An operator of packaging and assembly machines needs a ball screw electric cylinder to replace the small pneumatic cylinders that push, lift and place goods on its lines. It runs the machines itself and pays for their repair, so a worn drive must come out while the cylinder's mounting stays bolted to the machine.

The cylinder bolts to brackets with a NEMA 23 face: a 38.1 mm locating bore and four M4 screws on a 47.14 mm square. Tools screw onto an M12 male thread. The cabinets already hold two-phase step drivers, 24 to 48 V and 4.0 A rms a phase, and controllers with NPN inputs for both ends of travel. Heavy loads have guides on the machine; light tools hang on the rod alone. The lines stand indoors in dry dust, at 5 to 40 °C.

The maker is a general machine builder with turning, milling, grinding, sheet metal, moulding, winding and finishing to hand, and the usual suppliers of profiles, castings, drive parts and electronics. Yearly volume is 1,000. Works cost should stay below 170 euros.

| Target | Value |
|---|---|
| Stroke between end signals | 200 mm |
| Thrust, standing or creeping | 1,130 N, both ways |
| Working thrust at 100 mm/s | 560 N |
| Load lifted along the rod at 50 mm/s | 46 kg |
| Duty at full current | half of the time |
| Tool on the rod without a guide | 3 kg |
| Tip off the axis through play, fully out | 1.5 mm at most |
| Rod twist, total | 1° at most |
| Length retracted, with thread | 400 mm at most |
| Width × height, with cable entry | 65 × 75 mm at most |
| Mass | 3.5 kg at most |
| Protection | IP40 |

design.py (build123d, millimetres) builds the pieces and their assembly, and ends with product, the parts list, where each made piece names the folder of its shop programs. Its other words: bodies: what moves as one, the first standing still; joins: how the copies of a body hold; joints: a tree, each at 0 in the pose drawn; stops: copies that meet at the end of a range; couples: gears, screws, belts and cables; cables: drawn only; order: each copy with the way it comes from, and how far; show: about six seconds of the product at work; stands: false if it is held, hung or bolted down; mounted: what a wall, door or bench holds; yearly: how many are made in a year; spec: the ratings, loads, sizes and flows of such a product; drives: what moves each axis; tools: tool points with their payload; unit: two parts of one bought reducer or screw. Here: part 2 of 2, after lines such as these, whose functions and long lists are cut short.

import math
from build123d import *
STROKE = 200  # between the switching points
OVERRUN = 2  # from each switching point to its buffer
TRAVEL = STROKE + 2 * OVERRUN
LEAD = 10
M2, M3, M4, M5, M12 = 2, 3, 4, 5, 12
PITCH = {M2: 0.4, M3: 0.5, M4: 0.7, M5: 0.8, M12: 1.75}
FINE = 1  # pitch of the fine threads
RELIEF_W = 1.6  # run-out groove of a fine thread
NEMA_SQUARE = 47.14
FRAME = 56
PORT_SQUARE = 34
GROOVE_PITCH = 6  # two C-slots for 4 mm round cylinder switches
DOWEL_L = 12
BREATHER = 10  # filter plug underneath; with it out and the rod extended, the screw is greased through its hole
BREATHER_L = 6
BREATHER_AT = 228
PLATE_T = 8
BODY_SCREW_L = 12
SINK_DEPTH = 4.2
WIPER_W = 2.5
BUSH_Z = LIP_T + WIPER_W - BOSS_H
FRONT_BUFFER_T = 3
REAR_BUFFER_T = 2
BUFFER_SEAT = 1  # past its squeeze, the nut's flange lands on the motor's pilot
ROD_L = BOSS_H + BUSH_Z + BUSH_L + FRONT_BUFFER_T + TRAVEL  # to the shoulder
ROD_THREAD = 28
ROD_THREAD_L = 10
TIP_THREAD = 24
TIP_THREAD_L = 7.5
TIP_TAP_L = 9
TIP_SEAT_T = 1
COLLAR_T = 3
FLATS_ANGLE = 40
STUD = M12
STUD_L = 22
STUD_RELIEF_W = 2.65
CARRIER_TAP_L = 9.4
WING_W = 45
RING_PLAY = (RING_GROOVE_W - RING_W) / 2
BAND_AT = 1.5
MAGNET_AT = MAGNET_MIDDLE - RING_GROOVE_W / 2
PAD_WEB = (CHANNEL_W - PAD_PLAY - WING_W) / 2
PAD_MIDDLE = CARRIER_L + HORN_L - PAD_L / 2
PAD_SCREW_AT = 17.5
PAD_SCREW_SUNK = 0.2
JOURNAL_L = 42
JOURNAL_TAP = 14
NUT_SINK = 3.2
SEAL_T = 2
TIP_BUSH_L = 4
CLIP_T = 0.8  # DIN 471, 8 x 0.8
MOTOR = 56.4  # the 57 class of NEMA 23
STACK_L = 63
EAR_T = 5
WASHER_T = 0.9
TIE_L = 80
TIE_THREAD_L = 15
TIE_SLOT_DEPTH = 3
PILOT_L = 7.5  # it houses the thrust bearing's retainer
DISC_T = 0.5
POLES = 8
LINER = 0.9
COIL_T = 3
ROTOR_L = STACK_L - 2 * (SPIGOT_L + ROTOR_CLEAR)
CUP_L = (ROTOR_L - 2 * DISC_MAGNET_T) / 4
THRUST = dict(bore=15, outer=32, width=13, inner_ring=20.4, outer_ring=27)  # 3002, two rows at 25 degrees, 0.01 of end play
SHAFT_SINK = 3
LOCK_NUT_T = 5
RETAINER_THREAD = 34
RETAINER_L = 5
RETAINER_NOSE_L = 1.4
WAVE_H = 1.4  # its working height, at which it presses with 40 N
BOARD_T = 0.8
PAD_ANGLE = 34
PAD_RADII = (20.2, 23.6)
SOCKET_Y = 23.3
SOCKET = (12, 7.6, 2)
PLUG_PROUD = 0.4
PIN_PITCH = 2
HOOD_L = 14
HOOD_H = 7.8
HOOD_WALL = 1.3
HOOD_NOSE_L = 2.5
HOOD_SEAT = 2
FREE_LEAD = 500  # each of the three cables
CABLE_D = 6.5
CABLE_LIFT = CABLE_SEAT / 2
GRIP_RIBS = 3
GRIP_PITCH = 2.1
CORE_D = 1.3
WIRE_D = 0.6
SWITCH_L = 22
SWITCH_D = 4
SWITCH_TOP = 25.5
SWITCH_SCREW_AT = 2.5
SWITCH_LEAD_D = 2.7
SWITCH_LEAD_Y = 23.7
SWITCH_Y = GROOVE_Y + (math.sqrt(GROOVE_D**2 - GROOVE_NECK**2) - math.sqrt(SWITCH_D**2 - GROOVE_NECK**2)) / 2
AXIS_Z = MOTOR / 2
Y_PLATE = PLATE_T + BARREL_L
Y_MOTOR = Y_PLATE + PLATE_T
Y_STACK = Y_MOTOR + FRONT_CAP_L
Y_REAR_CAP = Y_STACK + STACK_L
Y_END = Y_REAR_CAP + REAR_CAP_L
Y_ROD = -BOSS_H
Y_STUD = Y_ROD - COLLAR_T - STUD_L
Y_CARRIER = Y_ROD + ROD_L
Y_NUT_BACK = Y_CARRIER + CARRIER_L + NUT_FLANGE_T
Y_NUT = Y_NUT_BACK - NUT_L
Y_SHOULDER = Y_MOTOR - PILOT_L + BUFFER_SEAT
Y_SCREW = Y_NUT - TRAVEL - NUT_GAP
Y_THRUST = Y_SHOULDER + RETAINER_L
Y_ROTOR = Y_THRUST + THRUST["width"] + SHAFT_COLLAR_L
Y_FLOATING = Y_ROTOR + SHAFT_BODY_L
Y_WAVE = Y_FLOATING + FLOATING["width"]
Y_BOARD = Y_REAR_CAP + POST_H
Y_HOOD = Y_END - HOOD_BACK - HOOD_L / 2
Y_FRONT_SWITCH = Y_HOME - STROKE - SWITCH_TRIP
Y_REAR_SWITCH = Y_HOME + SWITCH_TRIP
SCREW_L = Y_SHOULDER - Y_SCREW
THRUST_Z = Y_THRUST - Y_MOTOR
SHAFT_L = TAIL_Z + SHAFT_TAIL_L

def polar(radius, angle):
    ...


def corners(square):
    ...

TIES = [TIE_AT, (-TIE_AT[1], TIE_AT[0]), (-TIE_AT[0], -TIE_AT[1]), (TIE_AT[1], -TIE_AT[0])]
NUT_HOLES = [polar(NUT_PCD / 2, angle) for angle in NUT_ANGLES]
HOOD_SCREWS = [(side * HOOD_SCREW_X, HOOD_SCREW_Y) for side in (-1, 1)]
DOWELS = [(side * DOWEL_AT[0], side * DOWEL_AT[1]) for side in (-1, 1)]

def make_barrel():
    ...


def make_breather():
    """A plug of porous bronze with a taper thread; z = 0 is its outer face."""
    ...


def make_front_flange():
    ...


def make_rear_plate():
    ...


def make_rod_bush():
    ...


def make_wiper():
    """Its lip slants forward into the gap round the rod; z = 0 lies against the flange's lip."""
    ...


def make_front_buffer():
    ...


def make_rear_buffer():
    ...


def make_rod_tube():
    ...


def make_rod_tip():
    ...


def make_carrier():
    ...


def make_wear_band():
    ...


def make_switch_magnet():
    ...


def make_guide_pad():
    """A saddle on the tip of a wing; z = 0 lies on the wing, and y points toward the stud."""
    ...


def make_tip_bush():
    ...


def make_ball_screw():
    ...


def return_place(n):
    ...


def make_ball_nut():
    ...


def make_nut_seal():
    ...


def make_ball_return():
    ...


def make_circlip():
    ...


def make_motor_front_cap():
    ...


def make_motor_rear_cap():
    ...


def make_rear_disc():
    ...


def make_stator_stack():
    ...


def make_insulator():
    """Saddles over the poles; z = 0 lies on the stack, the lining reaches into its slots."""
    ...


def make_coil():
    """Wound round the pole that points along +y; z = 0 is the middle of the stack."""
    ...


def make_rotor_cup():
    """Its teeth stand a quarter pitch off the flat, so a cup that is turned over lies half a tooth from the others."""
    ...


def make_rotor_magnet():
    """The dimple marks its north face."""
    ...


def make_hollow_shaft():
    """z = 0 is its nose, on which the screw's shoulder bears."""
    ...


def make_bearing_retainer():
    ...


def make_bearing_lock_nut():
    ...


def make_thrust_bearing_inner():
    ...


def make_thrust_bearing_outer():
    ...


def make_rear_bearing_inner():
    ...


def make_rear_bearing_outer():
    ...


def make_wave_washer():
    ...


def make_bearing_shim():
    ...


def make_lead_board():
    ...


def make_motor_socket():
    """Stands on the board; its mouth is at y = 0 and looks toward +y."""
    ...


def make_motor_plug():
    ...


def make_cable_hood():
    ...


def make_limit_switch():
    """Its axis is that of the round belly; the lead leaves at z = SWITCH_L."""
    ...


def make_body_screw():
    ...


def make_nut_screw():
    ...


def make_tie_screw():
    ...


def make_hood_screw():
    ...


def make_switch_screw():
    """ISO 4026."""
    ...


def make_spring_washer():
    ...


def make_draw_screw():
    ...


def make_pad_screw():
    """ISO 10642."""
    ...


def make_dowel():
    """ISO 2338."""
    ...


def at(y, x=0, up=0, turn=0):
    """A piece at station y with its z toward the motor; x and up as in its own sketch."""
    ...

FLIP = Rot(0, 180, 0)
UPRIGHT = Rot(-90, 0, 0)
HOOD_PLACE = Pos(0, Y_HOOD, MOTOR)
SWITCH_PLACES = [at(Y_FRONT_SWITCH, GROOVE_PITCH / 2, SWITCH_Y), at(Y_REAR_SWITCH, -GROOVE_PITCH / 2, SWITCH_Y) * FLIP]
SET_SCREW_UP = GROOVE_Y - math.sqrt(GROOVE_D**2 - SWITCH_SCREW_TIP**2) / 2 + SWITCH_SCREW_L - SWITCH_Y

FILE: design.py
PAD_PLACES = [at(Y_CARRIER + PAD_MIDDLE, turn=turn) * Pos(0, WING_W / 2) * UPRIGHT for turn in (90, 270)]
# The inner cups and the second magnet are turned over: both north faces look inward, at cups that lie half a tooth from the outer ones.
Y_ROTOR_MIDDLE = Y_ROTOR + ROTOR_L / 2
CUP_PLACES = [at(Y_ROTOR), at(Y_ROTOR_MIDDLE) * FLIP, at(Y_ROTOR_MIDDLE + CUP_L) * FLIP, at(Y_ROTOR + ROTOR_L - CUP_L)]
MAGNET_PLACES = [at(Y_ROTOR + CUP_L), at(Y_ROTOR + ROTOR_L - CUP_L) * FLIP]
SOCKET_MOUTH = SOCKET_Y + SOCKET[1] / 2

if __name__ == "__main__":
    body_screw, nut_screw, tie_screw, hood_screw = make_body_screw(), make_nut_screw(), make_tie_screw(), make_hood_screw()
    spring_washer, switch, switch_screw = make_spring_washer(), make_limit_switch(), make_switch_screw()
    dowel, pad, pad_screw, nut_seal, ball_return = make_dowel(), make_guide_pad(), make_pad_screw(), make_nut_seal(), make_ball_return()
    insulator, coil, cup, rotor_magnet = make_insulator(), make_coil(), make_rotor_cup(), make_rotor_magnet()
    assembly = Compound(children=[
        at(PLATE_T) * make_barrel(),  # Barrel-1
        at(0) * make_front_flange(),  # Front flange-1
        at(BUSH_Z - WIPER_W) * make_wiper(),  # Wiper-1
        at(BUSH_Z) * make_rod_bush(),  # Rod bush-1
        at(Y_PLATE) * make_rear_plate(),  # Rear plate-1
        *[at(Y_PLATE - DOWEL_L / 2, x, y) * dowel for x, y in DOWELS],  # Dowel
        at(PLATE_T + BREATHER_AT, up=-FRAME / 2) * Rot(90, 0, 0) * make_breather(),  # Breather-1
        at(Y_SHOULDER - REAR_BUFFER_T) * make_rear_buffer(),  # Rear buffer-1
        *[at(SINK_DEPTH, x, y) * FLIP * body_screw for x, y in corners(PORT_SQUARE)],  # Flange screw
        *[at(Y_MOTOR - SINK_DEPTH, x, y) * body_screw for x, y in corners(PORT_SQUARE)],  # Plate screw
        *[place * switch for place in SWITCH_PLACES],  # Limit switch
        *[place * Pos(0, SET_SCREW_UP, SWITCH_SCREW_AT) * UPRIGHT * switch_screw for place in SWITCH_PLACES],  # Switch screw
        at(Y_ROD) * make_rod_tube(),  # Rod tube-1
        at(Y_ROD, turn=-FLATS_ANGLE) * make_rod_tip(),  # Rod tip-1
        at(Y_CARRIER) * make_carrier(),  # Carrier-1
        at(Y_CARRIER - FRONT_BUFFER_T) * make_front_buffer(),  # Front buffer-1
        at(Y_CARRIER + BAND_AT + RING_PLAY) * make_wear_band(),  # Wear band-1
        at(Y_CARRIER + MAGNET_AT + RING_PLAY) * make_switch_magnet(),  # Switch magnet-1
        *[place * pad for place in PAD_PLACES],  # Guide pad
        *[place * Pos(0, PAD_MIDDLE - PAD_SCREW_AT, PAD_WEB - PAD_SCREW_SUNK) * pad_screw for place in PAD_PLACES],  # Pad screw
        at(Y_NUT) * make_ball_nut(),  # Ball nut-1
        *[at(y) * nut_seal for y in (Y_NUT, Y_NUT_BACK - SEAL_T)],  # Nut seal
        *[at(Y_NUT) * return_place(n) * ball_return for n in (0, 1)],  # Ball return
        *[at(Y_NUT_BACK - NUT_SINK, x, y) * nut_screw for x, y in NUT_HOLES],  # Nut screw
        at(Y_SCREW) * make_ball_screw(),  # Ball screw-1
        at(Y_SCREW - TIP_BUSH_L) * make_tip_bush(),  # Tip bush-1
        at(Y_SCREW - TIP_BUSH_L - CLIP_T) * make_circlip(),  # Circlip-1
        at(Y_SHOULDER + SHAFT_L - SHAFT_SINK) * make_draw_screw(),  # Draw screw-1
        at(Y_SHOULDER) * make_hollow_shaft(),  # Hollow shaft-1
        at(Y_SHOULDER) * make_bearing_lock_nut(),  # Bearing lock nut-1
        at(Y_SHOULDER) * make_bearing_retainer(),  # Bearing retainer-1
        at(Y_THRUST) * make_thrust_bearing_inner(),  # Thrust bearing inner-1
        at(Y_THRUST) * make_thrust_bearing_outer(),  # Thrust bearing outer-1
        at(Y_FLOATING) * make_rear_bearing_inner(),  # Rear bearing inner-1
        at(Y_FLOATING) * make_rear_bearing_outer(),  # Rear bearing outer-1
        at(Y_WAVE) * make_wave_washer(),  # Wave washer-1
        at(Y_WAVE + WAVE_H) * make_bearing_shim(),  # Bearing shim-1
        *[place * cup for place in CUP_PLACES],  # Rotor cup
        *[place * rotor_magnet for place in MAGNET_PLACES],  # Rotor magnet
        at(Y_MOTOR) * make_motor_front_cap(),  # Motor front cap-1
        at(Y_STACK) * make_stator_stack(),  # Stator stack-1
        at(Y_STACK) * FLIP * insulator,  # Insulator-1
        at(Y_REAR_CAP) * insulator,  # Insulator-2
        *[at(Y_STACK + STACK_L / 2, turn=n * 360 / POLES) * coil for n in range(POLES)],  # Coil
        at(Y_BOARD) * make_lead_board(),  # Lead board-1
        at(Y_BOARD + BOARD_T, up=SOCKET_MOUTH) * make_motor_socket(),  # Motor socket-1
        at(Y_BOARD + BOARD_T, up=SOCKET_MOUTH + PLUG_PROUD) * make_motor_plug(),  # Motor plug-1
        at(Y_REAR_CAP) * make_motor_rear_cap(),  # Motor rear cap-1
        at(Y_END - DISC_T) * make_rear_disc(),  # Rear disc-1
        *[at(Y_MOTOR + TIE_SLOT_DEPTH, x, y) * FLIP * tie_screw for x, y in TIES],  # Tie screw
        *[at(Y_MOTOR + EAR_T, x, y) * spring_washer for x, y in corners(NEMA_SQUARE)],  # Spring washer
        *[at(Y_MOTOR + EAR_T + WASHER_T, x, y) * body_screw for x, y in corners(NEMA_SQUARE)],  # Motor screw
        HOOD_PLACE * make_cable_hood(),  # Cable hood-1
        *[HOOD_PLACE * Pos(x, y, HOOD_SEAT) * hood_screw for x, y in HOOD_SCREWS],  # Hood screw
    ])


def copies(name, count):
    return [f"{name}-{n + 1}" for n in range(count)]


def thread(male, d, pitch, z0, z1, x=0, y=0):
    return {"male": male, "d": d, "pitch": pitch, "from": [x, y, z0], "to": [x, y, z1]}


def made(folder, material, finish, *threads, **more):
    return {"folder": folder, "material": material, "finish": finish, **({"threads": list(threads)} if threads else {}), **more}


def bought(name, material, finish, grams, *threads, **more):
    return {"bought": name, "material": material, "finish": finish, "grams": grams, **({"threads": list(threads)} if threads else {}), **more}


FRONT, REAR, TOP, BELOW = [0, -1, 0], [0, 1, 0], [0, 0, 1], [0, 0, -1]


def put(names, way=None, travel=0, **more):
    return {"put": [names] if isinstance(names, str) else names, **({"from": way, "travel": travel} if way else {}), **more}


def cable(d, finish, *points):
    """Through (x, y, z) points on the frame; a fourth item gives the heading there, which else follows the neighbours."""
    through = []
    for n, point in enumerate(points):
        before, after = points[max(n - 1, 0)], points[min(n + 1, len(points) - 1)]
        heading = Vector(point[3]) if len(point) > 3 else Vector(after[:3]) - Vector(before[:3])
        through.append(["frame", list(point[:3]), list(heading.normalized())])
    return {"d": d, "finish": finish, "through": through}


def free_lead(d, finish, *points):
    """A cable that runs on from its last point until it has its full length."""
    places = [Vector(point[:3]) for point in points]
    rest = FREE_LEAD - sum((b - a).length for a, b in zip(places, places[1:]))
    return cable(d, finish, *points, tuple(places[-1] + (places[-1] - places[-2]).normalized() * rest))


def winding_wire(start, end):
    """A wire round the motor's axis, over the end turns, between two (y, radius, angle from the top)."""
    steps = [[a + (b - a) * n / 4 for a, b in zip(start, end)] for n in range(5)]
    return cable(WIRE_D, "copper", *[(-polar(r, 90 + angle)[0], y, AXIS_Z + polar(r, 90 + angle)[1]) for y, r, angle in steps])


def core(pin, finish):
    """One core of the motor cable, from the end of its jacket down into the plug."""
    x = (pin - 1.5) * PIN_PITCH
    return cable(CORE_D, finish, (x * 0.7, Y_JACKET, CABLE_Z, REAR), (x, Y_PLUG - CABLE_Z + PLUG_Z, CABLE_Z, REAR), (x, Y_PLUG, PLUG_Z, [0, 0, -1]))


SCREW_UNIT = "ball screw and flanged nut 12 x 10, C7, ends machined, 3.7 kN"
THRUST_BEARING = "double-row angular contact ball bearing 3002-2RS, 15 x 32 x 13, C0 5.4 kN"
SCREW_SET = "socket head screw M4 x 12 with captive spring washer 7.6 x 0.9, DIN 6900-3"
CONNECTOR = "Molex Pico-Lock 2.0, 4 poles, 6.5 A, keyed"
ALUMINIUM, SILVER, BLACK = "aluminium 6061-T6", "silver anodised aluminium", "#2c2c33 anodised"
LEAD_Z = AXIS_Z + SWITCH_LEAD_Y
CABLE_Z = MOTOR + CABLE_LIFT
Y_PLUG = Y_BOARD + BOARD_T + SOCKET[2] / 2
PLUG_Z = AXIS_Z + SOCKET_MOUTH + PLUG_PROUD
Y_LINKS = Y_STACK - LINER - COIL_T - WIRE_D / 2
Y_TAILS = Y_REAR_CAP + LINER + COIL_T + WIRE_D / 2
LINK_RADII = (21, 22.6)  # phases A and B
Y_JACKET = Y_HOOD + (HOOD_WALL - HOOD_L) / 2 + GRIP_RIBS * GRIP_PITCH

product = {
    "name": "Ball screw electric cylinder, NEMA 23, 200 mm stroke",
    "yearly": 1000,
    "pieces": {
        "Barrel": made("barrel", "aluminium 6063-T6", SILVER),
        "Front flange": made("front_flange", ALUMINIUM, SILVER),
        "Rear plate": made("rear_plate", ALUMINIUM, SILVER),
        "Rod bush": made("rod_bush", "sintered bronze", "bronze"),  # its pores hold oil for life
        "Wiper": made("wiper", "rubber NBR", "black rubber"),
        "Front buffer": made("front_buffer", "TPU", "#d9a441 plastic"),
        "Rear buffer": made("rear_buffer", "TPU", "#d9a441 plastic"),
        "Rod tube": made("rod_tube", "stainless steel 304", "polished stainless steel",
                         thread(False, TIP_THREAD, FINE, TIP_SEAT_T, TIP_TAP_L), thread(True, ROD_THREAD, FINE, ROD_L + RELIEF_W, ROD_L + ROD_THREAD_L)),
        "Rod tip": made("rod_tip", "stainless steel 303", "stainless steel",
                        thread(True, STUD, PITCH[STUD], -COLLAR_T - STUD_L, -COLLAR_T - STUD_RELIEF_W),
                        thread(True, TIP_THREAD, FINE, TIP_SEAT_T + RELIEF_W, TIP_SEAT_T + TIP_THREAD_L)),
        "Carrier": made("carrier", ALUMINIUM, "aluminium", thread(False, ROD_THREAD, FINE, 0, CARRIER_TAP_L)),
        "Wear band": made("wear_band", "acetal (POM)", "white plastic", flexible=True),
        "Guide pad": made("guide_pad", "acetal (POM)", "white plastic"),
        "Tip bush": made("tip_bush", "acetal (POM)", "white plastic"),
        "Motor front cap": made("motor_front_cap", ALUMINIUM, BLACK, thread(False, RETAINER_THREAD, FINE, BUFFER_SEAT - PILOT_L, THRUST_Z - RELIEF_W)),
        "Motor rear cap": made("motor_rear_cap", ALUMINIUM, BLACK),
        "Hollow shaft": made("hollow_shaft", "stainless steel 303", "stainless steel", thread(True, THRUST["bore"], FINE, 0, LOCK_NUT_T)),
        "Bearing retainer": made("bearing_retainer", "free-cutting steel 11SMnPb30", "blackened steel",
                                 thread(True, RETAINER_THREAD, FINE, 0, RETAINER_L - RETAINER_NOSE_L)),
        "Insulator": made("insulator", "PA6-GF30 V0", "white plastic"),  # class B, like the winding
        "Lead board": made("lead_board", "FR4", "green"),
        "Cable hood": made("cable_hood", "PA6-GF30", "black plastic"),
        "Rear disc": made("rear_disc", "aluminium 1050-H14", "aluminium"),
        "Ball screw": bought(SCREW_UNIT, "bearing steel", "bright steel", 213,
                             thread(False, M5, PITCH[M5], SCREW_L + JOURNAL_L - JOURNAL_TAP, SCREW_L + JOURNAL_L)),
        "Ball nut": bought(SCREW_UNIT, "bearing steel", "grey steel", 76),
        "Nut seal": bought(SCREW_UNIT, "acetal", "white plastic", 0.4),
        "Ball return": bought(SCREW_UNIT, "acetal", "#d8481f plastic", 0.2),
        "Breather": bought("flush breather plug M10 x 1 taper, sintered bronze filter 40 um", "sintered bronze", "bronze", 2.3, thread(True, BREATHER, FINE, 0, -BREATHER_L)),
        "Switch magnet": bought("rubber-bonded ferrite piston magnet ring 31 x 34 x 3, split, magnetised along", "rubber, ferrite filled", "dark grey rubber", 1.7),
        "Circlip": bought("shaft circlip DIN 471 8 x 0.8, groove 7.6 x 0.9", "spring steel", "blackened spring steel", 0.24, flexible=True),
        "Stator stack": bought("NEMA 23 hybrid stepper motor stator core, 8 poles, 63 long, slots epoxy coated, for 2.3 N m at 4.0 A", "laminated silicon steel", "#26262b paint", 666),
        "Rotor cup": bought("hybrid stepper rotor core 35 x 15 x 13.75, 50 teeth, bore with a flat", "laminated silicon steel", "steel", 77),
        "Rotor magnet": bought("ring magnet 32 x 15.2 x 2, magnetised along, north face marked, neodymium N35SH", "neodymium", "nickel", 9.3),
        "Coil": bought("enamelled copper winding wire 0.56, class B, 23 turns", "copper", "copper", 7.9),
        "Thrust bearing inner": bought(THRUST_BEARING, "bearing steel", "steel", 14),
        "Thrust bearing outer": bought(THRUST_BEARING, "bearing steel", "steel", 34),
        "Rear bearing inner": {"bought": "BEARING 6001"},
        "Rear bearing outer": {"bought": "BEARING 6001"},
        "Wave washer": bought("wave spring washer for bearing 6001, 27.6 x 23 x 0.3, 40 N", "spring steel", "bright steel", 0.43, flexible=True),
        "Bearing shim": bought("shim ring DIN 988 20 x 28 x 0.2", "steel", "bright steel", 0.46),
        "Bearing lock nut": bought("bearing lock nut KM2, M15 x 1, DIN 981", "steel", "steel", 10, thread(False, THRUST["bore"], FINE, 0, LOCK_NUT_T)),
        "Draw screw": {"bought": "ISO4762 M5x50", "finish": "blackened steel"},
        "Dowel": {"bought": "ISO2338 3x12"},
        "Pad screw": {"bought": "ISO10642 M3x8", "finish": "blackened steel"},
        "Motor socket": bought(CONNECTOR + " socket", "nylon", "ivory plastic", 0.3),
        "Motor plug": bought(CONNECTOR + " plug", "nylon", "ivory plastic", 0.2),
        "Limit switch": bought("magnetic cylinder sensor for 4 mm C-slot, NPN, 5 to 24 V, with 500 mm lead", "potted plastic", "#d9dccb plastic", 0.8,
                               {"male": False, "d": M2, "pitch": PITCH[M2], "from": [0, -SWITCH_D / 2, SWITCH_SCREW_AT], "to": [0, SWITCH_TOP - SWITCH_Y, SWITCH_SCREW_AT]}),
        "Switch screw": {"bought": "ISO4026 M2x6", "finish": "stainless steel"},
        "Flange screw": {"bought": "ISO4762 M4x12", "finish": "stainless steel"},
        "Plate screw": {"bought": "ISO4762 M4x12", "finish": "stainless steel"},
        "Motor screw": bought(SCREW_SET, "stainless steel", "stainless steel", 2.1, thread(True, M4, PITCH[M4], 0, -BODY_SCREW_L)),
        "Spring washer": bought(SCREW_SET, "stainless steel", "stainless steel", 0.19),
        "Nut screw": {"bought": "ISO4762 M3x8", "finish": "blackened steel"},
        "Tie screw": bought("pan head motor through-bolt M3 x 80, cross recess", "steel", "zinc steel", 4.8, thread(True, M3, PITCH[M3], TIE_THREAD_L - TIE_L, -TIE_L)),
        "Hood screw": {"bought": "ISO7045 M2x5", "finish": "blackened steel"},
    },
    "bodies": {
        "frame": ["Barrel-1"],
        "rod": ["Rod tube-1", "Rod tip-1", "Carrier-1", "Front buffer-1", "Switch magnet-1", "Ball nut-1", "Wear band-1",
                *copies("Guide pad", 2), *copies("Pad screw", 2), *copies("Nut seal", 2), *copies("Ball return", 2), *copies("Nut screw", 4)],
        "rotor": ["Hollow shaft-1", "Ball screw-1", "Tip bush-1", "Circlip-1", "Draw screw-1", "Bearing lock nut-1", "Thrust bearing inner-1",
                  "Rear bearing inner-1", *copies("Rotor cup", 4), *copies("Rotor magnet", 2)],
    },
    "joins": [
        ["Rod bush-1", "Front flange-1", "glue"],  # retaining compound against turning
        ["Rear buffer-1", "Bearing retainer-1", "glue"],
        ["Front buffer-1", "Carrier-1", "glue"],
        ["Rear disc-1", "Motor rear cap-1", "glue"],
        *[[name, "Barrel-1", "press"] for name in copies("Dowel", 2)],
        ["Thrust bearing inner-1", "Hollow shaft-1", "press"],
        ["Rear bearing inner-1", "Hollow shaft-1", "press"],
        ["Lead board-1", "Insulator-2", "glue"],
        ["Motor socket-1", "Lead board-1", "solder"],
        ["Motor plug-1", "Motor socket-1", "press"],  # the plug slides in and latches
        *[[name, "Hollow shaft-1", "press"] for name in copies("Rotor cup", 4)],
        *[[name, "Ball nut-1", "press"] for name in copies("Nut seal", 2)],  # they come fitted in the nut
        ["Rotor magnet-1", "Rotor cup-1", "glue"],
        ["Rotor magnet-2", "Rotor cup-3", "glue"],
    ],
    # The stroke of 200 lies between the switches; the range runs on to the buffers.
    "joints": [
        {"name": "stroke", "type": "slide", "on": "frame", "moves": "rod", "at": [0, 0, AXIS_Z], "axis": FRONT, "range": [0, TRAVEL]},
        {"name": "screw", "type": "hinge", "on": "frame", "moves": "rotor", "at": [0, Y_THRUST, AXIS_Z], "axis": REAR},
    ],
    "stops": [
        {"joint": "stroke", "at": 0, "between": ["Ball nut-1", "Rear buffer-1"]},
        {"joint": "stroke", "at": TRAVEL, "between": ["Front buffer-1", "Rod bush-1"]},
    ],
    "couples": [{"follows": "screw", "drive": "stroke", "ratio": 360 / LEAD, "between": ["Ball screw-1", "Ball nut-1"], "unit": True}],
    # 2.28 N m gives 1,288 N through the screw at 90%, standing or creeping, on a driver set to 4.0 A rms (5.6 A peak);
    # 158 N of that is there for drag. 560 N at 100 mm/s needs 0.99 N m at 600 rpm, on 48 V.
    "drives": [{"joint": "stroke", "by": ["Stator stack-1", "Rotor cup-1"], "rated": 560, "peak": 1130, "speed": 100, "brake": False}],
    "tools": [{"on": "Rod tip-1", "at": [0, Y_STUD, AXIS_Z], "payload_kg": 46}],
    # Motor rail: a two-phase step driver outside, 24 to 48 V, 4.0 A a phase. It feeds the black cable (red A+, red/white A-,
    #   green B+, green/white B-, 0.5 mm2), the keyed plug and the lead board; each phase is four coils in series, 1.0 ohm.
    #   Full current (32 W) is for moves, half of the time at most; at rest the driver halves it (8 W), which still holds 640 N.
    # Sensor rail: 5 to 24 V from the controller, 10 mA a switch. Each grey lead has brown plus, blue ground and a black NPN
    #   output to the controller's limit input.
    "cables": [
        free_lead(CABLE_D, "black rubber", (0, Y_JACKET, CABLE_Z, FRONT), (0, Y_HOOD - HOOD_L / 2 - HOOD_NOSE_L, CABLE_Z, FRONT),
                  (0, 305, 69), (0, 286, 87.5), (0, 273, 103), (0, 264.5, 121), (1, 268, 140), (3, 278, 165)),
        *[core(pin, finish) for pin, finish in enumerate(("red plastic", "#e8a0a0 plastic", "green plastic", "#a0d8a0 plastic"))],
        *[winding_wire((Y_LINKS, radius, pole + 5), (Y_LINKS, radius, pole + 85))
          for radius, poles in zip(LINK_RADII, ((0, 90, 180), (135, 225, 315))) for pole in poles],
        *[winding_wire((Y_TAILS, LINK_RADII[ring], pole), (Y_BOARD - WIRE_D / 2, PAD_RADII[ring], side * PAD_ANGLE))
          for ring, pole, side in ((0, -5, -1), (1, -85, -1), (0, 55, 1), (1, 130, 1))],
        free_lead(SWITCH_LEAD_D, "#b9b9b9 plastic", (-GROOVE_PITCH / 2, Y_FRONT_SWITCH + SWITCH_L, LEAD_Z, REAR), (-3, 52, 55), (-0.5, 65.5, 69),
                  (2.5, 76, 84), (5, 85, 98.5), (7.5, 93, 114), (10.5, 100, 129), (15, 108, 144.5), (21, 119, 165)),
        free_lead(SWITCH_LEAD_D, "#b9b9b9 plastic", (GROOVE_PITCH / 2, Y_REAR_SWITCH - SWITCH_L, LEAD_Z, FRONT), (3, 202.5, 57.5), (4.5, 198, 71.5),
                  (7.5, 193.5, 88), (10, 192, 100.5), (14, 197, 118), (19.5, 201, 136.5), (26, 207, 165)),
    ],
    "order": [
        {"group": "stator", "steps": [
            put("Stator stack-1"), put("Insulator-1", FRONT, 10), put("Insulator-2", REAR, 10),
            *[put(name, in_place="wound") for name in copies("Coil", POLES)],
            {"group": "board", "steps": [put("Lead board-1"), put("Motor socket-1", REAR, 5)]}, put("@board", REAR, 10)]},
        {"group": "rotor", "steps": [
            put("Hollow shaft-1"),
            *[put(name, REAR, 75) for name in ("Rotor cup-1", "Rotor magnet-1", "Rotor cup-2", "Rotor cup-3", "Rotor magnet-2", "Rotor cup-4")],
            put(["Rear bearing inner-1", "Rear bearing outer-1"], REAR, 15)]},
        {"group": "rear cap", "steps": [put("Motor rear cap-1"), put("Bearing shim-1", FRONT, 15), put("Wave washer-1", FRONT, 15)]},
        # The lock nut goes on before the retainer: its socket enters the cap's open mouth while a collet holds the rotor.
        {"group": "motor", "steps": [
            put("Motor front cap-1"), put(["Thrust bearing inner-1", "Thrust bearing outer-1"], FRONT, 25), put("@rotor", REAR, 30),
            put("Bearing lock nut-1", FRONT, 15), put("Bearing retainer-1", FRONT, 10), put("Rear buffer-1", FRONT, 10),
            put("@stator", REAR, 85), put("@rear cap", REAR, 20),
            put(copies("Tie screw", 4), FRONT, 90), put("Motor plug-1", TOP, 15), put("Cable hood-1", TOP, 15), put(copies("Hood screw", 2), TOP, 15)]},
        {"group": "carrier", "steps": [
            put("Carrier-1"), put("Switch magnet-1", in_place="opened"), put("Wear band-1", in_place="opened"), put("Front buffer-1", FRONT, 10)]},
        {"group": "screw", "steps": [
            put(["Ball screw-1", "Ball nut-1", *copies("Nut seal", 2), *copies("Ball return", 2)]), put("@carrier", FRONT, 250),
            put(copies("Nut screw", 4), REAR, 60), put("Tip bush-1", FRONT, 15), put("Circlip-1", FRONT, 10)]},
        {"group": "rod", "steps": [put("Rod tube-1"), put("Rod tip-1", FRONT, 20)]},
        # The drive is finished on the open bench. A key in the screw's nose holds it against the draw screw. One spanner on
        # the tip's flats then tightens both threads of the rod, while jaws hold the carrier's bare wings.
        {"group": "drive", "steps": [
            put("@motor"), put("@screw", FRONT, 50), put("Draw screw-1", REAR, 65), put("Rear disc-1", REAR, 10), put("@rod", FRONT, 230),
            *[put(f"{name}-{n}", [side, 0, 0], 15) for n, side in ((1, 1), (2, -1)) for name in ("Guide pad", "Pad screw")]]},
        {"group": "flange", "steps": [put("Front flange-1"), put("Wiper-1", REAR, 20), put("Rod bush-1", REAR, 20)]},
        put("Barrel-1"), put(copies("Dowel", 2), REAR, 15), put("Rear plate-1", REAR, 15), put(copies("Plate screw", 4), REAR, 20),
        put("@drive", REAR, 290), *[put(list(pair), REAR, 95) for pair in zip(copies("Motor screw", 4), copies("Spring washer", 4))],
        put("@flange", FRONT, 50), put(copies("Flange screw", 4), FRONT, 25), put("Breather-1", BELOW, 15),
        put("Limit switch-1", FRONT, 50), put("Limit switch-2", FRONT, 245), put(copies("Switch screw", 2), TOP, 15),
    ],
    "show": [
        {"move": {"stroke": OVERRUN + STROKE}, "seconds": 2.2},
        {"move": {"stroke": 120}, "seconds": 1},
        {"move": {"stroke": 160}, "seconds": 0.8},
        {"move": {"stroke": 0}, "seconds": 2},
    ],
    "stands": False,
    "mounted": ["Front flange-1"],
    "spec": {
        "grams": 3180,
        "size": [MOTOR, Y_END - Y_STUD, MOTOR + HOOD_H],
        "volts": 48,
        "mates": [["Front flange-1", "NEMA 23"], ["Rod tip-1", "M12"]],
        "loads": [{"on": "Rod tip-1", "newtons": 1130, "way": way, "at": [0, Y_STUD, AXIS_Z]} for way in (FRONT, REAR)],
    },
}
